Plastering contractors lose time, and wear out their people, levelling wet mortar by hand. Tool-hire firms want to lend them a push-around wall plastering machine that runs on a battery. One person parks it at a wall that already carries mortar. The machine draws a straight edge up through the coat, catches the surplus, and then trowels the surface. Depots must be able to repair it with catalogue parts.

It works indoors at 5 to 35 °C, among dust and alkaline splashes, and its working head is washed daily. It moves only while a button is held, and an emergency stop must take the lifting force away even if the electronics fail.

The maker is a small steel fabricator. It has no budget for moulds or castings, and it must finish the edges of large sheets by hand.

| Need | Target or limit |
|---|---|
| Volume | 300 a year |
| Cost to build | €7,000 at most |
| Working edge | reaches 3.0 m; starts at 350 mm or lower |
| Strip, levelled and trowelled | 1.0 m wide or more |
| Upward speed | 0.25 m/s or more |
| Wet mortar carried | 25 kg |
| Mortar's push on the edge | 120 N, at any height |
| Finished wall | within 3 mm under a 2 m straightedge |
| Floor slope toward or from the wall | 2° |
| Error in parking by hand | ±15 mm |
| Doorway, wide attachments off | 800 x 2,000 mm |
| Mass | 225 kg at most |
| Ramp, when stowed | 10° |
| Supply and main drive | 48 V, 750 W |
| One charge | 8 h, 100 strips |

# The design

## What the wall asks of the machine

The edge must travel from 350 mm to 3.0 m, so 2.65 m, on a machine that passes a 2.0 m door. The mortar's 120 N then act high up. About the mast's pivot, 402 mm above the floor, they give 120 x (3.22 − 0.40) = 338 N m. The lift carries 25 kg of mortar, a head of about 16 kg and whatever structure rises with it.

## Reaching 3 m through a 2 m door

| Choice | Option | Verdict |
|---|---|---|
| Height | One-piece mast | The edge stands 130 mm above the carriage's middle, so the track must reach 2.87 m: too tall for the door |
| | One moving stage and a carriage | 1,300 + 1,646 = 2,946 mm of travel: chosen |
| Lifting | Stage and carriage rise together, carriage at double speed | The drive pulls (39 + 2 x 41) x 9.81 = 1,190 N |
| | One strap, carriage first, then stage | (39 + 41) x 9.81 = 785 N: chosen |
| Plumbing | Four jacks under the chassis | Four drives |
| | Mast on a pivot, one cylinder | One drive: chosen for cost |
| Approach to the wall | Slide on the head | Adds its weight to the lift, which has only 91 N to spare |
| | Slide under the mast | Chosen |

The cost aim also settles the lift: one motor and one strap serve both movements.

## One strap, two movements

The strap runs from the drum over the top shaft and an idler, down to the stage's foot, up over its head and down to the carriage. The carriage rises until its bumpers meet the stage's cap, then takes the stage along.

- **Torque:** 785 N on a full drum of 51 mm radius need 40 N m. The size 040 worm gearbox gives 45, or 880 N.
- **Motor:** at 40:1 and an assumed 60% efficiency it gives 1.7 N m of its 2.4.
- **Brake:** it holds 1.0 N m with 3.2.
- **Speed:** 3,000 rpm through 40:1 would give 280 mm/s even on a bare drum (71 mm in diameter at the strap's middle); every turn on it adds speed.
- **Strap:** 30 mm of alkali-proof HMPE, 15 kN against a peak of 1.8 kN on the full drum and 1.8 x 51 / 37 = 2.5 kN on the nearly bare one.

A switch under the stage's cap lets the lift lower only while the carriage is there or the stage has landed. A stage that hangs up therefore stops the lift before the carriage has left it by 30 mm.

## Keeping the edge still

The stage runs in four size 20 blocks, 263 mm apart in height. At the top, 120 N act 1.49 m above the upper pair: 179 N m, so about 680 N on the lower pair and 800 N on the upper. The blocks are rated at 17.8 kN each.

Steel rails on an aluminium plate would bow it as the temperature changes. Two 25 mm steel tubes on the front balance them and stiffen the stage. I estimate 1.5 mm of bend under 120 N, and 0.1 mm of bow for 15 K.

## Plumb, feed and trowel

| Axis | Needed | Available |
|---|---|---|
| Plumb | 338 N m from the push | 3 kN on at least 260 mm: 780 N m |
| Feed | 120 N and friction | 2.7 N m on a 4 mm lead at 25%: 1 kN |
| Trowel tilt | 120 N x 94 mm = 11 N m | 350 N x 80 mm = 28 N m |

All three hold their place without power. The plumb cylinder acts about 300 mm from the pivot, so ±3° takes 31 mm of its 32 mm stroke. Its foot stands on the feed slide, so feeding does not tilt the mast.

At its working tilt of 30° the trowel's edge stands 34 mm ahead of the screeding edge. The feed needs that, 30 mm for parking and 10 mm to come down clear: 74 mm. It has 80.

Electric cylinders press a rubber pad on each front tyre. I estimate that the two locks hold 200 N, as long as the front wheels carry enough load.

## A head that lives in mortar

The trough is 1,300 mm long and 116 mm deep from front to back, with a 2 mm plate welded into each end. Filled to its 96 mm front wall it holds about 14 litres, or 25 kg. Its wear strip is separate and can be moved out by 4 mm. The trowel is 1,172 mm long. The screws and hinge pins of trough and trowel are stainless, and plates shut the trowel carrier's ends. Mortar would attack the head's aluminium, bare or anodised, and wear paint off the trough. The aluminium therefore has an epoxy coat, masked at threads, bores and the faces beside them, and the trough is stainless sheet, at some cost.

Four screws and one hinge pin free the trough with its trowel for narrow doors.

## What a steel fabricator can make

At 300 a year nothing repays a mould, so shapes come from tube, plate and bar.

| Pieces | Material | Process |
|---|---|---|
| Chassis, mast | S235 | sawn or laser-cut, welded; guide seats milled afterwards |
| Gearbox bracket, stage cap and foot | S355 | laser-cut; the bracket bent |
| Stage plate | 6061-T6 | laser-cut, edges and holes milled |
| Carriage cheeks, beam, floor | 6061-T6, epoxy-coated | laser-cut or sawn, milled |
| Trowel carrier | 6063-T6, epoxy-coated | sawn extrusion |
| Trough | 304 stainless | laser-cut, bent, ends welded in |
| Cabinet, console | DC01, painted | laser-cut, bent |
| Wear strip, trowel | 301 spring stainless | laser-cut; strip ground, trowel bent |
| Drum, shafts, pulley pins | C45 | turned |
| Strap pulleys, top roller | 6061-T6 | turned |
| Battery shelf, slide cover | DX51D | laser-cut, bent |

Welding distorts, so the rail bars, slide lands and mast seats are each milled to one plane after it. Rails, blocks, pillow blocks, drives, wheels, battery and sensors are bought, which also suits the depots. Wear strip and trowel are not catalogue parts: the maker must stock them, and the buyer has yet to agree. Cut edges that a hand meets are broken by 0.3 mm, on large sheets by hand.

## Power and leads

The battery stores 48 V x 35 Ah = 1,680 Wh. A hundred strips with two rises each take at most 200 x 785 N x 2.95 m = 129 Wh at the strap, or about 260 Wh at 50%. At 16 kg, and at the rear, it also helps against tipping toward the wall.

Most leads leave by keyed M12 sockets, with loops for feed and plumb; a coiled cord follows the stage. One contact of the stop button cuts the contactor and the small motors. The other cuts the lift drive's torque inputs and its brake supply.

## Building and mending it

Chassis, wheels and feed come first, then slide, battery, mast and cabinet. The stage is built on a bench and hung on the mast. Lift drive, top shaft and strut follow, and the trough with its trowel goes on last. With the feed wound forward by its knob, the battery comes out through the side door.

## Check against the brief

| Target | Verdict |
|---|---|
| 300 a year | Not shown: no tooling that needs a larger volume, but the shop's hours for six a week have to be worked out |
| €7,000 | Not costed; one lift drive, one plumb cylinder and bought units serve it, but parts and hours must be priced before release |
| 3.0 m; 350 mm | Met: 3,222 and 276 mm |
| 1.0 m strip | Met: 1,300 mm screeded, 1,172 trowelled |
| 0.25 m/s | Met: 0.28 |
| 25 kg | To be tested: 785 N, and 4 for the trough's end plates, leave 91 of 880 for safety edge, the lip's end stops, friction and the mortar's drag, with 1.8 kN for short peaks; so is spilling with the trough's ends shut. If the 91 N fall short, the lift needs a larger gearbox |
| 120 N | To be tested on feet (see Stability). Empty and fed in, with the castors swung forward, chassis with cabinet, battery and slide, then mast, stage and head have (106 x 0.20 + 41 x 0.42 + 39 x 0.55 + 16 x 0.73) x 9.81 = 702 N m about the rear wheels, by my estimate in kg and m. I expect tipping back at 702 / 3.22 = 218 N at full height, and the locked front wheels to slip before that; at 120 N they carry 98 x 3.22 / 0.533 = 592 N, and need a grip of 0.2 |
| 3 mm flatness | To be tested; the stage alone may bend 1.5 mm, and the give of mast, strut and guides has to be added |
| 2° floor | Not met: the lift waits for a level floor. To be tested on the feet; the mast leans ±3°, but stability decides how far from level the lift may run |
| ±15 mm parking | Met in distance: ±18; two wall sensors show skew, which the user corrects by hand |
| 800 x 2,000 mm door | Met, trough off: 550 wide, 696 with both castors swung out; 1,982 high, at the tip of the sprung ceiling feeler |
| 225 kg | To be weighed: 187 specified; my sum by assemblies is about 203 as drawn, and feet, safety edge, stronger wheel locks, the lip's end stops and the apron must share the 22 left |
| 10° ramp | Not met. Tipping is to be tested; I estimate 16°. But the locks would not hold it at 10°: 203 x 9.81 x sin 10° = 346 N against 200. They must grip harder, and one person needs help to push |
| 48 V, 750 W | Met: 48 V battery, 750 W motor, of which the lift takes 1.7 N m x 314 rad/s = 530 W |
| 8 h, 100 strips | To be tested |
| Indoors, washed head | To be tested, with the head's epoxy coat under mortar and daily washing, and the stage's anodised plate and steel rails under splashes; if these corrode, they need a coat and stainless rails |
| Hold-to-run, emergency stop | To be tested; the stop button acts on every drive, and the controller runs lift, feed, plumb, tilt and wheel locks only while a button is held |

These weak spots stay open:

- **Stability:** raised, full and fed out, it stands to about 9° sideways but only 4° toward the wall, and 2° with the mast at the end of its lean. The lift therefore runs only with both locks set, a level floor and a plumb mast. Four fold-out feet with rubber soles must also carry the machine before it lifts, and the controller then accept a floor up to 2° off level; their reach has to be worked out for 120 N, that slope and full lean, with margin, within the 22 kg left.
- **Sideways slope:** it is not corrected; the feet must level it, or the controller refuse to lift.
- **Safety:** there is no safety edge under the head. One must run under trough, trowel and stage foot and stop the lowering; its give has to cover the lift's stopping distance.
- **Ceiling:** the feeler's tip stands 60 mm above the edge, so a 3.0 m room keeps a band for hand work at the top, as every wall does at the bottom. I have to ask the buyer whether the edge may stop at 2.94 m there.
- **Spills:** mortar can fall from 3 m, so welded plates shut the trough's ends; they add about 4 N to the lift. The ends of its lip stay open, so that the wear strip can be moved and changed, and the cabinet is open where the slide leaves it, though a steel tunnel keeps splashes from the electrics. The lip needs removable end stops, and the opening an apron.

I have yet to draw the feet, the safety edge, stronger wheel locks, the lip's end stops and the apron into the model that follows. All of them hold up its release.

design.py (build123d, millimetres) builds the pieces and their assembly, and ends with product, the parts list, where each made piece names the folder of its shop programs. Its other words: bodies: what moves as one, the first standing still; joins: how the copies of a body hold; joints: a tree, each at 0 in the pose drawn; stops: copies that meet at the end of a range; loops: pins that close a linkage; couples: gears, screws, belts and cables; rolls: how it runs on the floor; cables: drawn only; order: each copy with the way it comes from, and how far; show: about six seconds of the product at work; along: threaded on before the wire is fixed; bends: pressed aside as the other moves; carries: the load of its use; yearly: how many are made in a year; spec: the ratings, loads, sizes and flows of such a product; drives: what moves each axis; tools: tool points with their payload. Part 1 of 5:

FILE: design.py
"""Push-around wall plastering robot, 3 m version. x runs along the blade, y toward the wall, z up."""

import math

from build123d import *


# ---- Chassis
WIDTH = 500
DECK_Z = 310  # top of the frame
TUBE, TUBE_WALL, TUBE_R = 40, 3, 4
CROSS_Y = (220, 465)  # cross tubes
LEG_Y, LEG_LENGTH, LEG_T, LEG_WEB = 505, 175, 6, 80
WHEEL_D, WHEEL_WIDTH, WHEEL_HUB, WHEEL_RIM, AXLE_D = 200, 50, 60, 166, 12
WHEEL_GAP = WHEEL_HUB + 1  # inside a fork: room for paint and weld shrinkage, which the axle bolt takes up
FRONT_X, FRONT_Y = WIDTH / 2 - LEG_T - WHEEL_GAP / 2, 605
CASTOR_X, CASTOR_Y, TRAIL, CASTOR_STEM = 226, 50, 22, 16
SLEEVE_D, SLEEVE_FLANGE, SLEEVE_FLANGE_T = 24, 44, 6
DECK_T, DECK_RIM, DECK_LENGTH, DECK_PLAY = 4, 24, 482, 0.6  # play a side in the cabinet
DECK_TOP = DECK_Z + DECK_T
SOCKET_D, SOCKET_OUT, SOCKET_IN, PLUG_HIGH, PLUG_ARM = 16, 12, 14, 20, 30  # M12 panel socket and angled plug, IEC 61076-2-101
DECK_SOCKETS = [(197, y) for y in (396, 364, 428)]  # for both end switches and the feed motor
LEAD, GROMMET_D = 5, 20  # a sensor's lead, and a grommet's hole that its plug passes
CLIP_T, CLIP_REACH = 1.2, 10.5  # P-clip: band, and from the lead to the screw
LOCK_Y, LOCK_TRAVEL, LOCK_ROD, LOCK_FOOT = 590, 10, 18, 14  # wheel locks
LOCK_HOLES = [(x, y) for x in (-16, 16) for y in (-14, 26)]
SHOE_D, SHOE_H, SHOE_PLAY, SHOE_THREAD = 40, 43, 1, 18
BRAKE_PAD, PAD_SQUEEZE = (30, 15, 8, 12), 2  # diameter, height, stud and its length; squeezed on the tyre at the end of the stroke
SHOE_Z = WHEEL_D + LOCK_TRAVEL - PAD_SQUEEZE + BRAKE_PAD[1]
SHOE_BOLT, SHOE_SPACER = (617, 230), 12  # y, z of the bolt in front of the shoe
LEG_WEBS = (LEG_Y + LEG_T, LOCK_Y - SHOE_D / 2 - SHOE_PLAY, LEG_Y + LEG_LENGTH)  # front faces; the middle one backs the shoe against the wall's push

# ---- Size 20 profile rail and UCP204 pillow block
RAIL_W, RAIL_H, RAIL_PITCH, RAIL_SEAT = 20, 17.5, 60, 9
BLOCK_H, BLOCK_W, BLOCK_L, BLOCK_THREAD = 30, 44, 77.5, 6
BLOCK_HOLES = [(a, b) for a in (-18, 18) for b in (-16, 16)]  # along, across
PILLOW_H, PILLOW_BOLTS, PILLOW_FOOT, PILLOW_IN, PILLOW_OUT = 33.3, 95, 14, 12.7, 18.3
PILLOW_RING, GRUB_AT, GRUB_TURNS = 28.2, 13.5, (30, 150)
PILLOW_PINS, PILLOW_PIN_SEAT = [(-57, -12), (57, 12)], 12  # along and across the foot; they square mast and top shaft
SHAFT_D, SHAFT_PLAY = 20, 0.02

# ---- Feed
FEED = 80
FEED_RAIL_X, FEED_RAIL_Y, FEED_RAIL_LENGTH, FEED_RAIL_HOLES = 135, 370, 380, 7
RAIL_BAR_W, RAIL_BAR_T = 30, 10
FEED_RAIL_Z = DECK_TOP + RAIL_BAR_T
FEED_BLOCK_Y = (220, 440)
SLIDE_T, TONGUE = 15, 30
SLIDE_LAND, SLIDE_LAND_X = 0.5, 110  # the lands for the blocks are milled this deep, from here outward
SLIDE_Z = FEED_RAIL_Z + BLOCK_H - SLIDE_LAND
SLIDE_TOP = SLIDE_Z + SLIDE_T
SCREW_Z, SCREW_D, SCREW_LEAD, JOURNAL = DECK_Z - TUBE / 2, 16, 4, 12
BOSS_D, BOSS_LENGTH, BUSH_D, BUSH_FLANGE = 26, 44, 18, 3
NUT_Y, NUT_BLOCK_W, NUT_BLOCK_L, NUT_D, NUT_FLANGE = 75, 50, 35, 26, 8
NUT_HOLES = [(x, z) for x in (-17, 17) for z in (-10, 10)]
NUT_BLOCK_HOLES = [(x, y) for x in (-8, 8) for y in (8, 27)]
COLLAR_Y, COLLAR_D, COLLAR_L = CROSS_Y[0] + BOSS_LENGTH / 2 + BUSH_FLANGE + 0.1, 24, 12
COUPLING_Y, COUPLING_D, COUPLING_L, COUPLING_HUB = COLLAR_Y + COLLAR_L + 1, 30, 35, 12
COUPLING_SETS = [(COUPLING_HUB / 2, JOURNAL / 2 - 1), (COUPLING_L - COUPLING_HUB / 2, 3)]  # along the coupling, and the flat's height
FEED_MOTOR_Y, MOTOR_BRACKET_T = 302, 4
FEED_MOTOR_HOLES = [(x, z) for x in (-11.3, 11.3) for z in (-11.3, 11.3)]
MOTOR_BRACKET_HOLES = [(x, y) for x in (-36, 36) for y in (18, 40)]
MOTOR_SLOT_Y, MOTOR_SLOT_L = 344, 200
ARM_INSIDE, ARM_OUTSIDE, SLIDE_HEEL, SLIDE_WINDOW, SLIDE_THROAT, SLIDE_NOSE = 112.5, 158, 194, (290, 400), 492, 589  # the slide's outline
SLIDE_FIXTURE = [(x, y) for x in (-85, 85) for y in (230, 470)]  # holes that hold it on the mill
SWITCH_X, SWITCH_EARLY = 72, 4  # an edge of the slide's window passes each end switch this far before the stop
FEED_SWITCHES = [(SWITCH_X, SLIDE_WINDOW[1] + SWITCH_EARLY), (SWITCH_X, SLIDE_WINDOW[0] + FEED - SWITCH_EARLY)]
GUARD_W, GUARD_DEEP, GUARD_FOOT = 80, 52, 18
GUARD_HOLES = [(x, y) for x in (-50, 50) for y in (120, 390)]
KNOB_D, KNOB_L, KNOB_BORE_L, KNOB_SET = 40, 14, 11, 5.5
KNOB_Y = TUBE / 2 - BOSS_LENGTH / 2 - BUSH_FLANGE - 0.5

# ---- Fixed mast
MAST_X, MAST_Y, MAST_FOOT, MAST_TOP = 90, 510, 50, 1757  # upright's middle, rear face, ends
UPRIGHT_W, UPRIGHT_DEEP = 40, 60
MAST_INSIDE, MAST_OUTSIDE, MAST_FRONT = MAST_X - UPRIGHT_W / 2, MAST_X + UPRIGHT_W / 2, MAST_Y + UPRIGHT_DEEP
TIE_H, TIE_DEEP, TIE_Z = 80, 30, (90, 932)
RUNG, RUNG_WALL, RUNG_Z = 20, 2, 1195
CAP_T, BROW_T, BROW_H, BROW_Y = 8, 4, 112, 557
PANEL_T, PANEL_Y, PANEL_Z, PANEL_H = 5, MAST_Y + TUBE_R, 1428, 104  # plate that carries the inclinometer
SEAT_T, SEAT_W, SEAT_H, SEAT_BELOW = 9, 65, 80, 51  # plates under the blocks
MAST_BLOCK_Z = (1465, 1728)
ACCESS_D = 10  # way in for the blocks' screws
PAD_W, PAD_L, PAD_T = 40, 124, 20
PIVOT_Y, PIVOT_Z, LEAN = 525, SLIDE_TOP + PILLOW_H, 3  # the loaded carriage passes the pillow blocks and the slide at full lean
PIVOT_COLLAR, PIVOT_END = 26, 155
BUFFER_Y = 540
SHAFT_Y, TOP_SHAFT_Z, DRUM_Z = MAST_Y - PAD_T - PILLOW_H, 1640, 1022
WALL_SENSOR_X, WALL_SENSOR_Z, SENSOR_BRACKET_T = 131, 82, 3  # one a side, to set the blade parallel to the wall
SENSOR_BRACKET_HOLES = [(528, 72), (528, 92)]  # y, z
INSERT_D = {5: 12, 8: 16}  # tapped bosses through the upright
REAR_CLIPS = [(-78, 240), (-78, 590), (-102, 270), (-102, 630), (102, 270), (102, 630), (78, 1345)]  # x, z on the uprights' rear
RIGHT_CLIP_Y, RIGHT_CLIP_Z = 548, (560, 820, 1080, 1340)  # inside the right upright
ENCODER_PLATE_T, ENCODER_HOLES = 2, [(MAST_Y - PAD_T / 2, TOP_SHAFT_Z + z) for z in (-20, 20)]  # y, z
ENCODER_SCREWS = [(20 * math.cos(math.radians(a)), 20 * math.sin(math.radians(a))) for a in (60, 180, 300)]
LEVEL_X, LEVEL_W, LEVEL_H, LEVEL_DEEP = -27, 82, 100, 40  # inclinometer
LEVEL_HOLES, LEVEL_PLUGS = [(-34, -43), (34, 43)], [(-16, -32), (8, -32)]

# ---- Lift drive
GEARBOX_X, GEARBOX_W, GEARBOX_H, GEARBOX_BORE, WORM_Z, WORM_FLANGE, GEAR_RATIO = -62, 78, 50, 18, 40, 72, 40
GEARBOX_FEET = [(x, y) for x in (-30, 30) for y in (-35, 35)]
SERVO, SERVO_L, SERVO_PILOT, SERVO_SHAFT = 80, 135, 70, 19
SERVO_HOLES = [(x, z) for x in (-31.8, 31.8) for z in (-31.8, 31.8)]
SHELF_T, SHELF_R = 6, 8
SHELF_BOLTS = [(524, 942), (524, 906), (553, 924)]  # y, z
STRAP_W, STRAP_T = 30, 1.2
DRUM_D, DRUM_W, DRUM_FLANGE, DRUM_FLANGE_T, WOUND_D, WOUND_TURNS = 70, 32, 106, 3, 98, 11
ANCHOR_R, ANCHOR_D, ANCHOR_SLIT, ANCHOR_PIN = 27, 10, 3, 6  # the strap's sewn loops
DRUM_HOLES = [(25 * math.cos(math.radians(a)), 25 * math.sin(math.radians(a))) for a in (60, 300, 120, 240)]
KEY, KEY_SEAT, KEYWAY = 6, 3.5, 2.8  # DIN 6885
KEYS = [(GEARBOX_X, GEARBOX_BORE, 50), (0, SHAFT_D, 28)]  # x, shaft, length
DRUM_SHAFT_X = (GEARBOX_X - GEARBOX_W / 2 + 4, GEARBOX_X + GEARBOX_W / 2, MAST_OUTSIDE)
TOP_SHAFT_X, STUB_D = (-MAST_OUTSIDE, MAST_OUTSIDE - 1, MAST_OUTSIDE + 32), 10
ENCODER_L, HUB_D, HUB_L, HUB_GRUB = 24, 16, 30, 27
SHAFT_FLAT, SHAFT_FLAT_L = 1, 14
PULLEY_D, PULLEY_W, PULLEY_FLANGE, PULLEY_RIM = 50, 36, 56, 2
BEARING_BORE, BEARING_D, BEARING_W, BEARING_SHOULDER = 15, 35, 11, 30  # 6202
BEARING_PRESS = 0.02  # N7 seat
EAR_T, EAR_W, EAR_H, EAR_R, EAR_HOLES, EAR_GAP = 10, 40, 32, 15, (-12, 12), 40
EAR_X = (EAR_GAP + EAR_T) / 2

# ---- Plumb strut
STRUT_X, STRUT_FOOT_Y, STRUT_FOOT_Z = 38, 310, 875
STRUT_L = math.hypot(SHAFT_Y - STRUT_FOOT_Y, TOP_SHAFT_Z - STRUT_FOOT_Z)
STRUT_LEAN = math.degrees(math.atan2(SHAFT_Y - STRUT_FOOT_Y, TOP_SHAFT_Z - STRUT_FOOT_Z))
CYLINDER_L, CYLINDER_OUT, LOCK_NUT_T, ROD_END_W = 400, 430, 10, 25
PLUMB_IN, PLUMB_OUT = 15, 17  # the cylinder's whole stroke: its ends stop the mast at 3 degrees either way
PISTON_Z, PISTON_L, EYE_W = 230, 12, 38
LINK_D, LINK_L, LINK_THREAD = 36, 290, 32
POST_WALL, POST_LEAN, POST_GAP, LUG_W, LUG_L = 4, 9, 48, 36, 110
POST_WAY_W, POST_WAY_L, BOOT_T, BOOT_LAP, BOOT_GRIP = 66, 52 + FEED, 4, 12, 1.2  # the slot where the lugs leave the cabinet
POST_WAY_Y = STRUT_FOOT_Y - 2 + FEED / 2
POST_L = (STRUT_FOOT_Z - SLIDE_TOP) / math.cos(math.radians(POST_LEAN)) - POST_GAP

# ---- Stage
STAGE_W, STAGE_T, STAGE_L, STAGE_Z = 207, 20, 1780, 1982  # STAGE_Z: its middle
STAGE_Y = MAST_FRONT + SEAT_T + BLOCK_H  # rear face
STAGE_FRONT, STAGE_MID, STAGE_TOP, STAGE_FOOT = STAGE_Y + STAGE_T, STAGE_Y + STAGE_T / 2, STAGE_Z + STAGE_L / 2, STAGE_Z - STAGE_L / 2
STAGE_DOWN, STAGE_UP = 1020, 280
STAGE_RAIL_X, STAGE_RAIL_HOLES = 70, 30
WINDOW_W, WINDOW_H, WINDOW_PITCH, WINDOW_R, WINDOWS = 100, 240, 280, 15, 6
NOTCH_W, NOTCH_H, TOP_BAR = 76, 66, 110
STRIP_W, STRIP_T = 38, 4
STRIP_HOLES = [WINDOW_PITCH * k for k in range(-3, 3)] + [802]
STAGE_CAP_HOLES = (-82, -48, 48, 82)  # at both ends
# Two steel tubes on the front stiffen the stage and balance the rear rails' expansion: 120 N bend it 1.5 mm, 15 K bow it 0.1 mm.
STIFFENER, STIFFENER_WALL, STIFFENER_X, STIFFENER_L = 25, 2.5, 90, STAGE_L - 4
STIFFENER_HOLES = [2 * RAIL_PITCH * k for k in range(-7, 8)]
ARM_X, ARM_W, ARM_H, ARM_L, ARM_R, ARM_HOLES = 91, 20, 16, 88, 6, (-32, -12)
KEEPER_W, KEEPER_L, KEEPER_GAP = 36, 46, 1  # under the foot pulley, so that a slack strap stays on it
FOOT_PULLEY_Y, FOOT_PULLEY_Z = STAGE_Y - EAR_H, STAGE_FOOT + KEEPER_GAP + PULLEY_FLANGE / 2
CARRIAGE_BUFFER = (30, 30, 8, 12)  # diameter, height, stud and its length
HEAD_PULLEY_Y, HEAD_PULLEY_Z = FOOT_PULLEY_Y + PULLEY_D, STAGE_TOP - EAR_H
IDLER_Y, IDLER_Z = FOOT_PULLEY_Y - PULLEY_D, MAST_TOP - EAR_H
PEG_X, PEG_D, PEG_L, PEG_SEAT = 89, 16, 35, 17  # the stage's upper stops
PEG_Z = MAST_BLOCK_Z[0] - SEAT_BELOW - STAGE_UP - PEG_D / 2
STAGE_CLIP_X, STAGE_CLIP_Z = -71, [STAGE_Z + 300 * k for k in range(3)]  # the tilt cylinder's lead
HEAD_SWITCH = (49, STAGE_TOP - 30)  # x, z; it sees the carriage's beam while that carries the stage
JUNCTION_W, JUNCTION_Y, JUNCTION_H, JUNCTION_HOLES = 36, (-36, -14), 20, [(-9, -20), (9, -30)]  # under the cap
WHISKER_Y, WHISKER_Z, WHISKER_LEAN, WHISKER_L, WHISKER_SPRING = 555, STAGE_TOP - 10, 40, 180, 56  # its root; the tip stands 48 above the trough
WHISKER_W, WHISKER_DEEP, WHISKER_CASE, WHISKER_HOLES = 28, 20, 44, [(8, -16), (-8, -34)]
WHISKER_BRACKET_T, WHISKER_BRACKET_X, WHISKER_BRACKET_H = 3, (-38, 18), 42
LIFT_SWITCH_X = EAR_X + 2  # they see the foot pulley's ears and stand clear of its flanges
LIFT_SWITCH_EARLY = 7  # the ear is square before the upper switch this far below the stop, so that the lift has room to brake
LIFT_SWITCHES = [(-LIFT_SWITCH_X, FOOT_PULLEY_Z - STAGE_DOWN), (LIFT_SWITCH_X, FOOT_PULLEY_Z + STAGE_UP - LIFT_SWITCH_EARLY)]  # x, z
LIFT_SWITCH_GAPS = (5, 4)  # lower, upper; a stowed stage that is pushed back bears on its pegs before it reaches the switch

# ---- Carriage
CARRIAGE_Z = 2812
SHIM_T = 0.5  # between block and cheek; chosen from 0.1 to 0.9 at assembly, so that the blocks run free
CHEEK_X, CHEEK_T, CHEEK_SEAT, CHEEK_FRONT = STAGE_W / 2 + BLOCK_H + SHIM_T, 12, 6.5, 728
BEAM_Y, BEAM_T, BEAM_H = 658, 15, 88
BEAM_LOW, BEAM_TOP = CARRIAGE_Z - BEAM_H / 2, CARRIAGE_Z + BEAM_H / 2
BEAM_END_HOLES, BUMPER_X = (-27, 27), 60
CARRIAGE_DOWN = BEAM_LOW - STAGE_FOOT - CARRIAGE_BUFFER[1]
FLOOR_L, FLOOR_T, FLOOR_Z, FLOOR_HOLES = 46, 10, BEAM_LOW + 7, (11, 35)
FLOOR_CLIP = (-36, 705)  # x, y
CLAMP_W, CLAMP_H, CLAMP_T, CLAMP_Z = 56, 28, 8, 2792
CLAMP_HOLES = [(x, z) for x in (-21, 21) for z in (-7, 7)]

# ---- Trough and blade
TROUGH_L, TROUGH_T, TROUGH_R = 1300, 2, 3
TROUGH_Y, TROUGH_Z, TROUGH_DEEP = 750, 2822, 116  # rear lower edge
TROUGH_BACK, TROUGH_LEAN, TROUGH_FRONT, LIP, LIP_ANGLE = 131, 7, 96, 30, 25
TROUGH_WALL_Y = TROUGH_Y + TROUGH_DEEP
TROUGH_HOLES, TROUGH_ARM = (775, 840), 27
WEAR_W, WEAR_T, WEAR_FROM, LIP_HOLE = 46, 1.5, 7, 19
BEVEL, WEAR_LAND, WEAR_R = 30, 0.8, 5  # a blunt edge with round corners
LIP_HOLES = [205 * k for k in range(-3, 4)]
KNUCKLE_T, KNUCKLE_W, KNUCKLE_H, KNUCKLE_R, KNUCKLE_FOOT, KNUCKLE_HOLES = 12, 40, 22, 10, 6, (-15, 15)
HINGE_Y, HINGE_Z, HINGE_X, TILT = TROUGH_WALL_Y + KNUCKLE_H, 2848, (-565, -160, 160, 565), 34
HINGE_PIN, HINGE_BUSH, HINGE_GAP = 10, 12, 2.2
BLADE_KNUCKLE_X = [x + math.copysign(KNUCKLE_T + HINGE_GAP, x) for x in HINGE_X]
BLADE_L, CARRIER, CARRIER_VOID = 1172, 40, 30
CARRIER_Z = HINGE_Z - KNUCKLE_H - CARRIER / 2
BLADE_T, BLADE_R, BLADE_FLAT, BLADE_LEG, BLADE_ANGLE = 1.5, 6, 29, 32, 100  # parked, its edge is 10 behind the screeding edge
TROWEL = 30  # the working tilt: the blade then trails at 20 degrees to the wall on the way up
BLADE_HOLES = [175 * k for k in range(-3, 4)]
END_T, END_DROP, END_NOSE = 3, 24, 10  # plates on the carrier's ends
END_HOLES = [(y, -14.5) for y in (-14.5, 14.5)]  # y, z
BAR_W, BAR_T = 20, 5
TILT_X, TILT_REAR_Y, TILT_REAR_Z = 85, BEAM_Y + BEAM_T + KNUCKLE_H, 2800
LEVER_Y, LEVER_Z, LEVER_PAD, LEVER_HOLES = 850, 2772, 10, (-9, 6)
TILT_L = math.hypot(LEVER_Y - TILT_REAR_Y, LEVER_Z - TILT_REAR_Z)
FORK_W, FORK_GAP = 2 * KNUCKLE_T + HINGE_GAP, 14.2

# ---- Cabinet and console
SKIN, SKIN_R = 1.5, 2
CABINET_DEEP, CABINET_H, CABINET_R = 485, 530, 45
CABINET_TOP = DECK_Z + CABINET_H
SKIRT_Z = 13  # screws above the lower edge
SKIRT_X, SKIRT_Y = [112 * k for k in range(-2, 3)], [245 + 105 * k for k in range(-2, 3)]
GATE_W, GATE_H = 324, 89  # opening for the slide
DOOR_Y, DOOR_Z, DOOR_W, DOOR_H, DOOR_DEEP, DOOR_GAP = 261, 560, 398, 420, 12, 2
DOOR_PIN, DOOR_PIN_IN, DOOR_PIN_EDGE, DOOR_SWING = 5, 7, 9, 115
FRAME_DEEP, SEAL_W, SEAL_WALL, SEAL_INSET, SEAL_HINGE_INSET = 19, 14, 2, 6, 23  # the seal runs inside the pivots
LATCH_Y, LATCH_Z, LATCH_W, LATCH_H, LATCH_PIVOT = 417, 565, 32, 92, -24
CAM_W, CAM_FLAT, CAM_T, CAM_RAMP = 32, 8, 2.5, 5.5  # the tongue's ramps are deeper than the seal's squeeze of 4.4
CONSOLE_W, CONSOLE_DEEP, CONSOLE_H, CONSOLE_LIP, CONSOLE_SLOPE = 380, 170, 195, 15, 53
CONSOLE_BROW = (CONSOLE_H - CONSOLE_LIP) / math.tan(math.radians(CONSOLE_SLOPE))
SCREEN_V, SCREEN_W, SCREEN_H, SCREEN_CUT_W, SCREEN_CUT_H = 126, 204, 150, 192, 138  # 7 inch panel; v runs up the face
BUTTON_D = 19
BUTTONS = [(x, v) for x in (-145, 145) for v in (80, 131, 182)] + [(-38, 32), (38, 32)]
TOP_BUTTONS = [(-45, 153), (85, 153)]
METER, METER_W, METER_H = (135, 21), 45, 22
HANDLE_X, HANDLE_V, HANDLE_L, HANDLE_H, HANDLE_D, HANDLE_R = 176, 112, 192, 42, 14, 21
BACKING_W, BACKING_L, BACKING_T = 22, 210, 5  # behind each handle
DRIVER_HOLE_Z, DRIVER_HOLE_D = 148, 16  # ways in to the handles' upper screws
STOP_BUTTON, STOP_D = (115, 60), 22  # y, height on the console's right side
CONSOLE_SOCKET = (80, 135)  # x, height on its back
TOP_GLAND, GLAND_D, TOP_SOCKETS = (-120, 200), 16, [(-30, 200), (125, 200)]  # lift motor; its encoder and the plumb cylinder
FRONT_SOCKETS = [(x, 530) for x in (-42, -138, 138, 45)] + [(x, 410) for x in (-FRONT_X, FRONT_X)]  # lift switch, wall sensors, strap encoder, wheel locks
ANTENNA_AT, ANTENNA_D, ANTENNA_FOOT, ANTENNA_H, ANTENNA_STUD, ANTENNA_STUD_L = (175, 270), 14, 24, 70, 12, 12  # on the top, behind the console
SIDE_SOCKETS = [(70, 768), (150, 768)]  # isolator and charging socket

# ---- Electrics
# With the feed wound forward, the battery slides off its pegs and out between the door's frame and the strut's post.
BATTERY_W, BATTERY_DEEP, BATTERY_H, BATTERY_X, BATTERY_Y, BATTERY_FOOT = 300, 110, 315, 10, 75, 4
BATTERY_PEG, BATTERY_PEG_X, BATTERY_PEG_Z, BATTERY_TAB = 10, 110, 20, 20
GRIP_W, GRIP_OUT, GRIP_T, GRIP_Z = 100, 38, 12, 230  # a handle on each end
BATTERY_SOCKET, BATTERY_PLUG_D, BATTERY_PLUG_L = (-110, 270), 24, 45  # x, z on its front
SENSOR_L, DEVICE_L = 66, 45
BATTERY_HOLES = [(x, (BATTERY_DEEP + BATTERY_TAB) / 2) for x in (-BATTERY_PEG_X, BATTERY_PEG_X)]
BRIDGE_W, BRIDGE_H, BRIDGE_T, BRIDGE_FOOT = 332, 92, 2, 20  # the tunnel that keeps the slide and its splashes from the electrics
BRIDGE_REAR, BRIDGE_SPLIT, UPSTAND_H, POST_NOTCH, CLINCH_HOLE = 14, 345, 34, (46, 211), 8.7  # the notch's width and rear end
SHELF_HOLES, COVER_HOLES = ([(x, y) for x in (-177, 177) for y in rows] for rows in ((50, 320), (365, 435)))
TRAY_Y, TRAY_Z, TRAY_W, TRAY_H, TRAY_T, TRAY_BOSS_D, TRAY_BOSS_L = 335, 590, 270, 380, 6, 14, 16
TRAY_BOSS_THREAD = 10
TRAY_X = WIDTH / 2 - SKIN - TRAY_BOSS_L - TRAY_T
TRAY_HOLES = [(u, v) for u in (-123, 123) for v in (-178, 178)]
UNIT_FOOT, UNIT_EAR, TERMINAL_D, TERMINAL_H, FIN_PITCH = 3, 7, 11, 5, 6
# Each unit: its middle on the plate, width, height, depth, and its terminals.
DRIVE_UNIT = (-75, 85, 90, 140, 42, {"plus": (30, -58), "minus": (15, -58), "resistor": (-5, -58), "motor": (-25, -20), "encoder": (-25, 30), "bus": (25, 50)})
CONVERTER_UNIT = (-80, -70, 72, 90, 32, {"plus": (24, -30), "minus": (10, -30), "meter": (18, -16), "out": (10, 30)})
CONTACTOR_UNIT = (10, -100, 52, 56, 56, {"line": (13, 15), "load": (-13, 15), "coil": (0, -15)})
FUSE_UNIT = (-45, -158, 26, 30, 26, {"in": (6, -8), "out": (-6, 8)})
RESISTOR_UNIT = (90, -100, 40, 110, 20, {"lead": (0, 40)})
RADIO_UNIT = (10, -20, 44, 36, 20, {"bus": (-10, 0), "antenna": (10, 0)})
UNITS = [DRIVE_UNIT, CONVERTER_UNIT, CONTACTOR_UNIT, FUSE_UNIT, RESISTOR_UNIT, RADIO_UNIT]
BOARD_AT, BOARD_W, BOARD_H, BOARD_T, BOARD_STAND = (55, 95), 140, 120, 1.6, 10
BOARD_HOLES = [(u, v) for u in (-65, 65) for v in (-55, 55)]
BOARD_PLUGS = {"supply": (-50, -52), "contactor": (-36, -52), "left lock": (-21, -52), "right lock": (-6, -52), "feed motor": (16, -52), "plumb": (44, -52),
               "stop": (-47, 52), "panel": (-27, 52), "buttons": (1, 52), "mast": (40, 52), "drive": (-63, 28), "radio": (-63, 4), "encoder": (-63, -20),
               "lift switch": (63, 36), "left wall sensor": (63, 20), "right wall sensor": (63, 4), "rear switch": (63, -12), "front switch": (63, -28)}

# ---- Spring pin ISO 8752
SPRING_PIN_D = 4  # nominal diameter: that of the drilled hole
SPRING_PIN_L = 24  # length
SPRING_PIN_WALL = 0.8  # wall thickness
SPRING_PIN_CHAMFER = 0.75  # length of the tapered ends
SPRING_PIN_SLOT = 0.48  # slot width, fitted

# ---- Metric screws: pitch, clearance hole, cap head, key, nut across flats
PITCH = {3: 0.5, 4: 0.7, 5: 0.8, 6: 1, 8: 1.25, 10: 1.5, 12: 1.75, 16: 2, 20: 1.5}
CLEAR = {3: 3.4, 4: 4.5, 5: 5.5, 6: 6.6, 8: 9, 10: 11, 12: 12.5}
CAP_HEAD = {3: 5.5, 4: 7, 5: 8.5, 6: 10, 8: 13, 10: 16, 12: 18}
CAP_KEY = {3: 2.5, 4: 3, 5: 4, 6: 5, 8: 6, 10: 8, 12: 10}
FLATS = {5: 8, 6: 10, 8: 13, 12: 18, 16: 24, 20: 30}
COUNTERBORE = {5: 9.5, 6: 11}
CLIPS = {4: (9, 0.7), 8: (16, 1), 12: (23, 1.3)}  # DIN 6799 by groove: outside, thickness
PULLEY_PIN = (BEARING_BORE, EAR_GAP + 2 * EAR_T, 12)  # diameter, grip, groove
STRUT_SHIM = 2  # chosen from 0.5 to 3 at assembly, for the scatter of the welded lugs and their paint
STRUT_PIN = (BEARING_BORE, TUBE + 2 * EAR_T + STRUT_SHIM, 12)
BLADE_PIN = (HINGE_PIN, FORK_W, 8)
DOOR_PIVOT = (DOOR_PIN, SKIN, 4)
PIN_PLAY, PIN_FLOAT, LEAD_IN, BUSH_PRESS = 0.04, 0.2, 0.5, 0.04
EDGE_BREAK = 0.3  # on cut edges that a hand meets

PX, NX, PY, NY, PZ, NZ = (1, 0, 0), (-1, 0, 0), (0, 1, 0), (0, -1, 0), (0, 0, 1), (0, 0, -1)
SIDES = (-1, 1)
CUT = Mode.SUBTRACT


# ---------------------------------------------------------------- features

def sin(degrees):
    return math.sin(math.radians(degrees))


def cos(degrees):
    return math.cos(math.radians(degrees))


def facing(at, way, across=None):
    """A place whose z points along way and whose x points along across."""
    return Plane(at, across or (PY if abs(way[0]) > 0.9 else PZ if way[0] else PX), way).location


def block(x0, x1, y0, y1, z0, z1, mode=Mode.ADD):
    with Locations(((x0 + x1) / 2, (y0 + y1) / 2, (z0 + z1) / 2)):
        Box(abs(x1 - x0), abs(y1 - y0), abs(z1 - z0), mode=mode)


def barrel(d, z0, z1, mode=Mode.ADD):
    with Locations((0, 0, (z0 + z1) / 2)):
        Cylinder(d / 2, abs(z1 - z0), mode=mode)


def holes(points, way, d, depth):
    """Holes in the face that looks along way."""
    with Locations(*[facing(p, way) for p in points]):
        barrel(d, 0, -depth, CUT)


def tapped(points, way, d, depth, drilled=None):
    """Blind threads, drilled three pitches deeper."""
    holes(points, way, d, depth)
    holes(points, way, d - PITCH[d], drilled or depth + 3 * PITCH[d])


def lead_in(point, way, d):
    """Chamfers a bore's mouth."""
    with Locations(facing(point, way) * Pos(0, 0, -LEAD_IN / 2)):
        Cone(d / 2, d / 2 + LEAD_IN, LEAD_IN, mode=CUT)


def pin_bore(d, t):
    """Through a plate that lies about z = 0, with a lead-in at both ends."""
    barrel(d, -t / 2, t / 2, CUT)
    for s in SIDES:
        lead_in((0, 0, s * t / 2), (0, 0, s), d)


def counterbored(points, way, d, depth, seat):
    holes(points, way, CLEAR[d], depth)
    holes(points, way, COUNTERBORE[d], depth - seat)


def turned(*profile):
    """Revolves (radius, z) points about z."""
    with BuildSketch(Plane.XZ) as half:
        Polygon(*profile, align=None)
    revolve(half.sketch, Axis.Z)


def hexagon(flats, z0, z1, mode=Mode.ADD):
    with BuildSketch(Plane.XY.offset(z0)) as outline:
        RegularPolygon(flats / 2, 6, major_radius=False)
    extrude(outline.sketch, z1 - z0, mode=mode)


def beside(points, t):
    """The line that runs t to the left of a line through points."""
    ways = [(Vector(b) - Vector(a)).normalized() for a, b in zip(points, points[1:])]
    lefts = [Vector(-w.Y, w.X) for w in ways]
    return [tuple(Vector(p) + (a + b) * (t / (1 + a.dot(b))))[:2] for p, a, b in zip(points, lefts[:1] + lefts, lefts + lefts[-1:])]


def bent_line(points, radii):
    """Straights joined by arcs."""
    corners = [Vector(p) for p in points]
    ways = [(b - a).normalized() for a, b in zip(corners, corners[1:])]
    start = corners[0]
    for corner, before, after, r in zip(corners[1:], ways, ways[1:], radii):
        back = r * math.tan(math.radians(before.get_angle(after)) / 2)
        Line(start, corner - before * back)
        start = corner + after * back
        TangentArc(corner - before * back, start, tangent=before)
    Line(start, corners[-1])


def folded(plane, points, t, r):
    """Section of a bent sheet: one face runs through points, the metal lies to its left, r is the inside radius."""
    lefts = [(Vector(b) - Vector(a)).cross(Vector(c) - Vector(b)).Z > 0 for a, b, c in zip(points, points[1:], points[2:])]
    other = beside(points, t)
    with BuildSketch(plane) as section:
        with BuildLine():
            bent_line(points, [r + t * left for left in lefts])
            bent_line(other, [r + t * (not left) for left in lefts])
            Line(points[0], other[0])
            Line(points[-1], other[-1])
        make_face()
    return section.sketch


def edges_broken(sheet, t):
    """A sheet, t thick, with both sides of its outline and its cut-outs chamfered."""
    with BuildPart() as piece:
        add(sheet)
        rims = piece.faces().filter_by(GeomType.PLANE).filter_by(lambda face: 2 * face.area < t * face.outer_wire().length)
        chamfer(rims.edges().filter_by(lambda edge: edge.length > 2 * t), EDGE_BREAK)
    return piece.part


def box_section(plane, w, h, wall, r=TUBE_R):
    with BuildSketch(plane) as section:
        RectangleRounded(w, h, r)
        if r > wall:
            RectangleRounded(w - 2 * wall, h - 2 * wall, r - wall, mode=CUT)
        else:
            Rectangle(w - 2 * wall, h - 2 * wall, mode=CUT)
    return section.sketch


def along(pitch, count):
    return [pitch * (k - (count - 1) / 2) for k in range(count)]


# ---------------------------------------------------------------- chassis

def make_rear_tube():
    with BuildPart() as tube:
        extrude(box_section(Plane.YZ, TUBE, TUBE, TUBE_WALL), WIDTH / 2, both=True)
        for s in SIDES:  # mitres
            split(bisect_by=Plane((s * (WIDTH - TUBE) / 2, 0, 0), z_dir=(-s, -1, 0)))
        holes([(0, -TUBE / 2, 0)], NY, BOSS_D + 0.2, TUBE)
    return tube.part


def make_side_tube():
    """Drawn for the left; turned over, it is the right one."""
    with BuildPart() as tube:
        extrude(box_section(Plane.XZ.offset(TUBE / 2), TUBE, TUBE, TUBE_WALL), -LEG_Y)
        split(bisect_by=Plane((0, 0, 0), z_dir=(-1, 1, 0)))
        holes([((WIDTH - TUBE) / 2 - CASTOR_X, CASTOR_Y - TUBE / 2, TUBE / 2)], PZ, SLEEVE_D + 0.2, TUBE)
    return tube.part


def make_cross_tube():
    with BuildPart() as tube:
        extrude(box_section(Plane.YZ, TUBE, TUBE, TUBE_WALL), WIDTH / 2 - TUBE, both=True)
        holes([(0, -TUBE / 2, 0)], NY, BOSS_D + 0.2, TUBE)  # for the screw's boss, or for cables
    return tube.part


def make_leg_cheek():
    """Origin on the axle."""
    rear, front, top = LEG_Y - FRONT_Y, LEG_Y + LEG_LENGTH - FRONT_Y, DECK_Z - WHEEL_D / 2
    low, nose = top - LEG_T - LEG_WEB, 26
    with BuildPart() as cheek:
        with BuildSketch():
            with BuildLine():
                Polyline((nose, 0), (nose + 6, 52), (front - 14, 58), (front, low), (front, top), (rear, top), (rear, low), (rear + 16, 96), (-nose - 8, 78), (-nose, 0))
                ThreePointArc((-nose, 0), (0, -nose), (nose, 0))
            make_face()
        extrude(amount=LEG_T)
        holes([(0, 0, LEG_T)], PZ, CLEAR[AXLE_D], LEG_T)
        holes([(SHOE_BOLT[0] - FRONT_Y, SHOE_BOLT[1] - WHEEL_D / 2, LEG_T)], PZ, CLEAR[8], LEG_T)
    return cheek.part


def make_leg_top():
    """Origin on the wheel lock's rod."""
    with BuildPart() as top:
        block(-WHEEL_GAP / 2, WHEEL_GAP / 2, LEG_Y - LOCK_Y, LEG_Y + LEG_LENGTH - LOCK_Y, 0, LEG_T)
        holes([(0, 0, LEG_T)], PZ, LOCK_ROD + 2, LEG_T)
        holes([(x, y, LEG_T) for x, y in LOCK_HOLES], PZ, 5, LEG_T)
    return top.part


def make_leg_web():
    with BuildPart() as web:
        with BuildSketch():
            Rectangle(WHEEL_GAP, LEG_WEB)
        extrude(amount=LEG_T)
    return web.part


def make_castor_sleeve():
    """Keeps the castor's stem from crushing the tube."""
    bore, r, flange = CASTOR_STEM / 2 + 0.25, SLEEVE_D / 2, SLEEVE_FLANGE / 2
    with BuildPart() as sleeve:
        turned((bore, -SLEEVE_FLANGE_T), (flange, -SLEEVE_FLANGE_T), (flange, 0), (r, 0), (r, TUBE - 1), (r - 1, TUBE), (bore, TUBE))
    return sleeve.part


def make_deck():
    """A tray: the cabinet is screwed to its rims."""
    half, rear, bend = WIDTH / 2 - SKIN - DECK_PLAY, SKIN, 2 * DECK_T
    with BuildPart() as deck:
        extrude(folded(Plane.XZ.offset(-rear - bend - 2), [(-half, DECK_RIM), (-half, 0), (half, 0), (half, DECK_RIM)], DECK_T, DECK_T), DECK_LENGTH - rear - bend - 2, dir=PY)
        extrude(folded(Plane.YZ, [(rear, DECK_RIM), (rear, 0), (TUBE, 0)], DECK_T, DECK_T), half - bend - 2, both=True)
        with BuildSketch():
            with Locations((0, NUT_Y + (NUT_BLOCK_L + FEED) / 2)):  # its ends stop the feed
                Rectangle(NUT_BLOCK_W + 4, NUT_BLOCK_L + FEED)
            with Locations((0, MOTOR_SLOT_Y)):  # coupling and feed motor
                RectangleRounded(NUT_BLOCK_W + 4, MOTOR_SLOT_L, 4)
            with Locations(DECK_SOCKETS):
                Circle(SOCKET_D / 2 + 0.2)
        extrude(amount=DECK_T, mode=CUT)
        holes([(s * CASTOR_X, CASTOR_Y, DECK_T) for s in SIDES], PZ, CASTOR_STEM + 1, DECK_T)
        holes([(x, y, DECK_T) for x, y in FEED_SWITCHES], PZ, CLEAR[12], DECK_T)
        holes([(x, FEED_MOTOR_Y + y, DECK_T) for x, y in MOTOR_BRACKET_HOLES] + [(x, y, DECK_T) for x, y in SHELF_HOLES + COVER_HOLES + GUARD_HOLES], PZ, 4, DECK_T)
        holes([(x, rear, SKIRT_Z) for x in SKIRT_X], NY, 4, DECK_T)
        for s in SIDES:
            holes([(s * half, y, SKIRT_Z) for y in SKIRT_Y], (s, 0, 0), 4, DECK_T)
    return deck.part


def make_rail_bar():
    with BuildPart() as bar:
        with BuildSketch():
            Rectangle(RAIL_BAR_W, FEED_RAIL_LENGTH)
        extrude(amount=RAIL_BAR_T)
        holes([(0, y, RAIL_BAR_T) for y in along(RAIL_PITCH, FEED_RAIL_HOLES)], PZ, 5, RAIL_BAR_T)
    return bar.part


def make_screw_boss():
    r, bore, end = BOSS_D / 2, BUSH_D / 2, BOSS_LENGTH / 2
    with BuildPart() as boss:
        turned((bore, -end), (r, -end), (r, end - 0.5), (r - 0.5, end), (bore, end))
        pin_bore(BUSH_D, BOSS_LENGTH)
    return boss.part


def make_strut_post():
    """Origin in the middle of its sloping foot."""
    with BuildPart() as post:
        extrude(box_section(Plane.XY.offset(-TUBE), TUBE, TUBE, POST_WALL, POST_WALL + 1), POST_L + TUBE)
        split(bisect_by=Plane((0, 0, 0), z_dir=(0, -sin(POST_LEAN), cos(POST_LEAN))))
    return post.part


def make_post_lug():
    with BuildPart() as lug:
        with BuildSketch():
            Circle(LUG_W / 2)
            Rectangle(LUG_W, LUG_L, align=(Align.CENTER, Align.MAX))
        extrude(amount=EAR_T)
        holes([(0, 0, EAR_T)], PZ, BEARING_BORE, EAR_T)
        lead_in((0, 0, 0), NZ, BEARING_BORE)
    return lug.part


def make_brake_shoe():
    r = SHOE_D / 2
    with BuildPart() as shoe:
        turned((0, 0), (r, 0), (r, SHOE_H - 2), (r - 2, SHOE_H), (0, SHOE_H))
        tapped([(0, 0, SHOE_H)], PZ, 10, SHOE_THREAD)
        tapped([(0, 0, 0)], NZ, BRAKE_PAD[2], BRAKE_PAD[3] + 2)
    return shoe.part


# ---------------------------------------------------------------- feed

def make_slide_plate():
    """Origin under the mast's pivot. The tongue reaches back to the nut; the heel carries the strut's post, and two arms the pillow blocks."""
    inner, outer = ARM_INSIDE, ARM_OUTSIDE
    tail, heel, near, far, throat, nose = (y - PIVOT_Y for y in (NUT_Y, SLIDE_HEEL, *SLIDE_WINDOW, SLIDE_THROAT, SLIDE_NOSE))
    with BuildPart() as slide:
        with BuildSketch() as outline:
            Polygon((0, tail), (TONGUE / 2, tail), (TONGUE / 2, heel), (outer, heel), (outer, nose), (inner, nose), (inner, throat), (0, throat), align=None)
            mirror(about=Plane.YZ)
            fillet(outline.vertices().filter_by(lambda v: abs(v.X) > 1), 4)
            with Locations([(s * inner / 2, (near + far) / 2) for s in SIDES]):
                RectangleRounded(inner - TONGUE, far - near, 10, mode=CUT)
        extrude(amount=SLIDE_T)
        for s in SIDES:
            block(s * SLIDE_LAND_X, s * outer, heel, nose, 0, SLIDE_LAND, CUT)
        holes([(s * FEED_RAIL_X + b, y + a - PIVOT_Y, SLIDE_T) for s in SIDES for y in FEED_BLOCK_Y for a, b in BLOCK_HOLES], PZ, CLEAR[5], SLIDE_T)
        holes([(x, tail + y, SLIDE_T) for x, y in NUT_BLOCK_HOLES] + [(x, y - PIVOT_Y, SLIDE_T) for x, y in SLIDE_FIXTURE], PZ, CLEAR[6], SLIDE_T)
        holes([(s * FEED_RAIL_X, e * PILLOW_BOLTS / 2, SLIDE_T) for s in SIDES for e in SIDES], PZ, 10, SLIDE_T)
        holes([(s * FEED_RAIL_X + v, u, SLIDE_T) for s in SIDES for u, v in PILLOW_PINS], PZ, SPRING_PIN_D, SLIDE_T)
    return slide.part


def make_nut_block():
    """Origin on the screw, at the face that takes the nut's flange."""
    top = SLIDE_Z - SCREW_Z
    with BuildPart() as nut_block:
        block(-NUT_BLOCK_W / 2, NUT_BLOCK_W / 2, 0, NUT_BLOCK_L, -20, top)
        holes([(0, 0, 0)], NY, NUT_D + 0.2, NUT_BLOCK_L)
        tapped([(x, 0, z) for x, z in NUT_HOLES], NY, 5, 11)
        tapped([(x, y, top) for x, y in NUT_BLOCK_HOLES], PZ, 6, 13)
    return nut_block.part


def make_feed_motor_bracket():
    """Origin on the motor's face."""
    t, seat = MOTOR_BRACKET_T, DECK_TOP - SCREW_Z
    with BuildPart() as bracket:
        extrude(folded(Plane.YZ, [(48, seat + t), (-t, seat + t), (-t, -22)], t, t), 23, both=True)
        block(-44, 44, 2 * t + 2, 48, seat, seat + t)
        holes([(0, -t, 0)], NY, 25.2, t)  # the motor's pilot
        holes([(x, -t, z) for x, z in FEED_MOTOR_HOLES], NY, CLEAR[4], t)
        holes([(x, y, seat + t) for x, y in MOTOR_BRACKET_HOLES], PZ, CLEAR[4], t)
    return bracket.part


def guard_sheet():
    """Hangs under the deck, round screw, coupling and motor. Origin under the deck, at the frame's rear face."""
    half, foot, start, end = GUARD_W / 2, GUARD_W / 2 + GUARD_FOOT, TUBE + 1, CROSS_Y[1] - TUBE / 2 - 1
    with BuildPart() as guard:
        hat = [(-foot, -SKIN), (-half, -SKIN), (-half, -GUARD_DEEP), (half, -GUARD_DEEP), (half, -SKIN), (foot, -SKIN)]
        extrude(folded(Plane.XZ.offset(-start), hat, SKIN, SKIN_R), end - start, dir=PY)
        block(-foot, foot, CROSS_Y[0] - TUBE / 2 - 1, CROSS_Y[0] + TUBE / 2 + 1, -TUBE - 1, 0, CUT)
        holes([(x, y, 0) for x, y in GUARD_HOLES], PZ, CLEAR[4], SKIN)
        holes([(half, DECK_SOCKETS[2][1], SCREW_Z - DECK_Z)], PX, GROMMET_D, SKIN)
    return guard.part


def make_feed_guard():
    return edges_broken(guard_sheet(), SKIN)


def make_thrust_collar():
    """Pinned to the screw; its face takes the screw's pull."""
    r, bore = COLLAR_D / 2, JOURNAL / 2
    with BuildPart() as collar:
        turned((bore + 0.5, 0), (r - 0.5, 0), (r, 0.5), (r, COLLAR_L), (bore, COLLAR_L), (bore, 0.5))
        holes([(0, r, COLLAR_L / 2)], PY, SPRING_PIN_D, COLLAR_D)
    return collar.part


def make_feed_knob():
    r = KNOB_D / 2
    with BuildPart() as knob:
        turned((JOURNAL / 2 + 0.5, 0), (r - 0.5, 0), (r, 0.5), (r, KNOB_L - 1), (r - 1, KNOB_L), (0, KNOB_L), (0, KNOB_BORE_L), (JOURNAL / 2, KNOB_BORE_L), (JOURNAL / 2, 0.5))
        holes([(0, -r, KNOB_SET)], NY, 5, r)
    return knob.part


# ---------------------------------------------------------------- fixed mast

def upright(side):
    """Origin in the middle of its foot."""
    middle, outer = MAST_Y + UPRIGHT_DEEP / 2, side * UPRIGHT_W / 2
    with BuildPart() as tube:
        extrude(box_section(Plane.XY, UPRIGHT_W, UPRIGHT_DEEP, TUBE_WALL), MAST_TOP - MAST_FOOT)
        chamfer(tube.faces().sort_by(Axis.Z)[0].edges(), EDGE_BREAK)  # the open foot
        holes([(outer, PIVOT_Y - middle, PIVOT_Z - MAST_FOOT)], (side, 0, 0), SHAFT_D, UPRIGHT_W)
        holes([(side * (STAGE_RAIL_X + b - MAST_X), -UPRIGHT_DEEP / 2, z + a - MAST_FOOT) for z in MAST_BLOCK_Z for a, b in BLOCK_HOLES if b > 0], NY, ACCESS_D, UPRIGHT_DEEP)
        holes([(x - side * MAST_X - math.copysign(CLIP_REACH, x - side * MAST_X), -UPRIGHT_DEEP / 2, z - MAST_FOOT) for x, z in REAR_CLIPS if x * side > 0], NY, 3, TUBE_WALL)
        holes([(outer, y - middle, z - MAST_FOOT) for y, z in SENSOR_BRACKET_HOLES], (side, 0, 0), INSERT_D[5] + 0.2, UPRIGHT_W)
        if side > 0:
            holes([(-outer, RIGHT_CLIP_Y - CLIP_REACH - middle, z - MAST_FOOT) for z in RIGHT_CLIP_Z], NX, 3, TUBE_WALL)
        else:
            holes([(outer, y - middle, z - MAST_FOOT) for y, z in SHELF_BOLTS], NX, INSERT_D[8] + 0.2, UPRIGHT_W)
    return tube.part


def make_left_upright():
    return upright(-1)


def make_right_upright():
    return upright(1)


def tapped_boss(d):
    """Welded in both walls of the upright, which are too thin for a thread. Origin on its tapped end."""
    r = INSERT_D[d] / 2
    with BuildPart() as boss:
        turned((0, -UPRIGHT_W), (r, -UPRIGHT_W), (r, -1), (r - 1, 0), (0, 0))
        tapped([(0, 0, 0)], PZ, d, 2 * d)
    return boss.part


def make_drive_boss():
    return tapped_boss(8)


def make_sensor_boss():
    return tapped_boss(5)


def make_mast_tie():
    with BuildPart() as tie:
        extrude(box_section(Plane.YZ, TIE_DEEP, TIE_H, TUBE_WALL), MAST_INSIDE, both=True)
    return tie.part


def make_mast_foot():
    x, z = LIFT_SWITCHES[0]
    with BuildPart() as tie:
        add(make_mast_tie())
        holes([(x, -TIE_DEEP / 2, z - TIE_Z[0])], NY, CLEAR[12], TIE_DEEP)
    return tie.part


def make_mast_rung():
    with BuildPart() as rung:
        extrude(box_section(Plane.YZ, RUNG, RUNG, RUNG_WALL, RUNG_WALL + 1), MAST_INSIDE, both=True)
    return rung.part

def make_mast_cap():
    """Origin in the middle, 4 in front of its rear edge. The coiled cord runs in the bay at the front."""
    with BuildPart() as cap:
        block(-MAST_OUTSIDE, MAST_OUTSIDE, -4, UPRIGHT_DEEP, 0, CAP_T)
        block(-MAST_INSIDE + 4, MAST_INSIDE - 4, BROW_Y + BROW_T - MAST_Y, UPRIGHT_DEEP, 0, CAP_T, CUT)
        fillet(cap.edges().filter_by(Axis.Z), 3)
        holes([(s * MAST_X, BUFFER_Y - MAST_Y, CAP_T) for s in SIDES], PZ, 12, CAP_T)
        holes([(s * EAR_X, IDLER_Y + e - MAST_Y, CAP_T) for s in SIDES for e in EAR_HOLES], PZ, CLEAR[6], CAP_T)
    return cap.part


def make_mast_brow():
    """Origin in the middle of its upper edge."""
    with BuildPart() as brow:
        block(-MAST_INSIDE, MAST_INSIDE, -BROW_H, 0, 0, BROW_T)
        holes([(s * (STAGE_RAIL_X + b), MAST_BLOCK_Z[1] + a - MAST_TOP, BROW_T) for s in SIDES for a, b in BLOCK_HOLES if b < 0], PZ, ACCESS_D, BROW_T)
    return brow.part


def make_instrument_plate():
    x, z = LIFT_SWITCHES[1]
    with BuildPart() as plate:
        with BuildSketch():
            Rectangle(2 * MAST_INSIDE, PANEL_H)
            with Locations([(s * (STAGE_RAIL_X - 16), PANEL_H / 2) for s in SIDES]):  # ways in for the blocks' screws
                SlotOverall(80, ACCESS_D + 2, rotation=90, mode=CUT)
        extrude(amount=PANEL_T)
        holes([(x, z - PANEL_Z, PANEL_T)], PZ, CLEAR[12], PANEL_T)
        holes([(LEVEL_X + u, v, PANEL_T) for u, v in LEVEL_HOLES], PZ, 4, PANEL_T)
    return plate.part


def block_seat(side):
    """Origin on the upright, behind the block's middle; the block lies toward -z."""
    edge = MAST_OUTSIDE - TUBE_R - STAGE_RAIL_X
    with BuildPart() as seat:
        block(side * (edge - SEAT_W), side * edge, -SEAT_BELOW, SEAT_H - SEAT_BELOW, -SEAT_T, 0)
        holes([(b, a, 0) for a, b in BLOCK_HOLES], PZ, CLEAR[5], SEAT_T)
    return seat.part


def make_left_seat():
    return block_seat(-1)


def make_right_seat():
    return block_seat(1)


def make_bearing_pad():
    with BuildPart() as pad:
        with BuildSketch():
            Rectangle(PAD_W, PAD_L)
        extrude(amount=PAD_T)
        holes([(0, s * PILLOW_BOLTS / 2, PAD_T) for s in SIDES], PZ, 10, PAD_T)
        holes([(v, u, PAD_T) for u, v in PILLOW_PINS], PZ, SPRING_PIN_D, PILLOW_PIN_SEAT)
    return pad.part


def make_encoder_pad():
    with BuildPart() as pad:
        add(make_bearing_pad())
        tapped([(PAD_W / 2, z - TOP_SHAFT_Z, MAST_Y - y) for y, z in ENCODER_HOLES], PX, 5, 10)
    return pad.part


def make_pivot_pin():
    """Origin on the upright's outer face; its shank is welded in both walls."""
    r, collar, end = (SHAFT_D - SHAFT_PLAY) / 2, FEED_RAIL_X - PILLOW_IN - MAST_OUTSIDE, PIVOT_END - MAST_OUTSIDE
    with BuildPart() as pin:
        turned((0, -UPRIGHT_W - 3), (r - 1, -UPRIGHT_W - 3), (r, -UPRIGHT_W - 2), (r, 0), (PIVOT_COLLAR / 2, 0), (PIVOT_COLLAR / 2, collar), (r, collar), (r, end - 1), (r - 1, end), (0, end))
    return pin.part


def make_sensor_bracket():
    """Origin on the left upright's outer rear edge, at the sensor's height; turned over, it is the right one."""
    t = SENSOR_BRACKET_T
    with BuildPart() as bracket:
        extrude(folded(Plane.XY, [(-40, 0), (0, 0), (0, 42)], t, t), 21, both=True)
        holes([(MAST_OUTSIDE - WALL_SENSOR_X, 0, 0)], NY, CLEAR[12], t)
        holes([(0, y - MAST_Y, z - WALL_SENSOR_Z) for y, z in SENSOR_BRACKET_HOLES], PX, CLEAR[5], t)
    return bracket.part


def make_encoder_plate():
    """Origin on the top shaft."""
    with BuildPart() as plate:
        with BuildSketch() as outline:
            Circle(27)
            Rectangle(ENCODER_HOLES[0][0] - SHAFT_Y + 10, 54, align=(Align.MIN, Align.CENTER))
            fillet(outline.vertices().group_by(Axis.X)[-1], 4)
            Circle(STUB_D / 2 + 2, mode=CUT)
        extrude(amount=ENCODER_PLATE_T)
        holes([(u, v, ENCODER_PLATE_T) for u, v in ENCODER_SCREWS], PZ, CLEAR[3], ENCODER_PLATE_T)
        holes([(y - SHAFT_Y, z - TOP_SHAFT_Z, ENCODER_PLATE_T) for y, z in ENCODER_HOLES], PZ, CLEAR[5], ENCODER_PLATE_T)
    return plate.part


# ---------------------------------------------------------------- lift drive and strut

def make_gearbox_bracket():
    """Origin under the gearbox's middle."""
    face, low = -MAST_OUTSIDE - GEARBOX_X, TIE_Z[1] - TIE_H / 2 - (DRUM_Z - GEARBOX_H)
    with BuildPart() as bracket:
        extrude(folded(Plane.XZ, [(38, 0), (face - SHELF_T, 0), (face - SHELF_T, low)], SHELF_T, SHELF_R), 48, both=True)
        block(face - SHELF_T, face, 0, MAST_FRONT - TUBE_R - SHAFT_Y, low, -SHELF_T - SHELF_R - 3)
        holes([(x, y, 0) for x, y in GEARBOX_FEET], PZ, CLEAR[6], SHELF_T)
        holes([(face, y - SHAFT_Y, z - DRUM_Z + GEARBOX_H) for y, z in SHELF_BOLTS], PX, CLEAR[8], SHELF_T)
    return bracket.part


def make_drum_shaft():
    start, step, end = DRUM_SHAFT_X
    small, large = (GEARBOX_BORE - SHAFT_PLAY) / 2, (SHAFT_D - SHAFT_PLAY) / 2
    with BuildPart() as shaft:
        turned((0, start), (small - 1, start), (small, start + 1), (small, step), (large, step), (large, end - 1), (large - 1, end), (0, end))
        for at, d, length in KEYS:
            with BuildSketch(Plane((0, d / 2 - KEY_SEAT, at), PZ, PY)):
                SlotOverall(length, KEY)
            extrude(amount=KEY, mode=CUT)
    return shaft.part


def make_drum():
    r, end = DRUM_D / 2, DRUM_W / 2
    with BuildPart() as drum:
        turned((SHAFT_D / 2, -end), (r, -end), (r, end), (SHAFT_D / 2 + 0.5, end), (SHAFT_D / 2, end - 0.5))
        block(-KEY / 2, KEY / 2, 0, SHAFT_D / 2 + KEYWAY, -end, end, CUT)
        holes([(0, r, 0)], PY, 6, r)  # set screw over the key
        holes([(0, -ANCHOR_R, end)], PZ, ANCHOR_D, DRUM_W)
        block(-ANCHOR_SLIT / 2, ANCHOR_SLIT / 2, -r, -ANCHOR_R, -end, end, CUT)
        for s in SIDES:
            tapped([(v, u, s * end) for u, v in DRUM_HOLES], (0, 0, s), 4, 9)
    return drum.part


def make_drum_flange():
    with BuildPart() as flange:
        with BuildSketch():
            Circle(DRUM_FLANGE / 2)
            Circle(SHAFT_D / 2 + KEYWAY + 1.2, mode=CUT)
            with Locations([(v, u) for u, v in DRUM_HOLES]):
                Circle(CLEAR[4] / 2, mode=CUT)
        extrude(amount=DRUM_FLANGE_T)
    return flange.part


def make_top_shaft():
    start, step, end = TOP_SHAFT_X
    large, small = (SHAFT_D - SHAFT_PLAY) / 2, (STUB_D - SHAFT_PLAY) / 2
    with BuildPart() as shaft:
        turned((0, start), (large - 1, start), (large, start + 1), (large, step - 1), (large - 1, step), (small, step), (small, end - 0.5), (small - 0.5, end), (0, end))
        block(-SHAFT_D / 2, SHAFT_D / 2, SHAFT_D / 2 - SHAFT_FLAT, SHAFT_D, -SHAFT_FLAT_L / 2, SHAFT_FLAT_L / 2, CUT)
    return shaft.part


def strap_groove():
    """The flanged outside that the roller and the pulleys share."""
    r, rim, end = PULLEY_D / 2, PULLEY_FLANGE / 2, PULLEY_W / 2
    return [(rim, -end), (rim, PULLEY_RIM - end), (r, PULLEY_RIM - end), (r, end - PULLEY_RIM), (rim, end - PULLEY_RIM), (rim, end)]


def make_top_roller():
    """Its hub bears on the rod end's inner ring."""
    bore, hub, end = SHAFT_D / 2, SHAFT_D / 2 + 3, STRUT_X - ROD_END_W / 2
    with BuildPart() as roller:
        turned((bore, -PULLEY_W / 2), *strap_groove(), (hub, PULLEY_W / 2), (hub, end), (bore + 0.5, end), (bore, end - 0.5))
        holes([(0, PULLEY_D / 2, 0)], PY, 6, PULLEY_D / 2)
    return roller.part


def make_shaft_spacer():
    bore, r, length = SHAFT_D / 2 + 0.1, SHAFT_D / 2 + 3, MAST_X - PILLOW_IN - STRUT_X - ROD_END_W / 2
    with BuildPart() as spacer:
        turned((bore, 0), (r, 0), (r, length - 0.5), (r - 0.5, length), (bore, length))
    return spacer.part


def make_strap_pulley():
    seat, shoulder, end = (BEARING_D - BEARING_PRESS) / 2, BEARING_SHOULDER / 2, PULLEY_W / 2
    inside = [(seat + 0.5, end), (seat, end - 0.5), (seat, end - BEARING_W), (shoulder, end - BEARING_W)]
    with BuildPart() as pulley:
        turned(*strap_groove(), *inside, *[(r, -z) for r, z in reversed(inside)])
    return pulley.part


def make_pulley_ear():
    """Origin in the middle of the bore; its foot lies toward -y."""
    with BuildPart() as ear:
        with BuildSketch():
            with BuildLine():
                Polyline((-EAR_R, 0), (-EAR_W / 2, 16 - EAR_H), (-EAR_W / 2, -EAR_H), (EAR_W / 2, -EAR_H), (EAR_W / 2, 16 - EAR_H), (EAR_R, 0))
                ThreePointArc((EAR_R, 0), (0, EAR_R), (-EAR_R, 0))
            make_face()
        extrude(amount=EAR_T / 2, both=True)
        pin_bore(BEARING_BORE, EAR_T)
        tapped([(u, -EAR_H, 0) for u in EAR_HOLES], NY, 6, 12)
    return ear.part
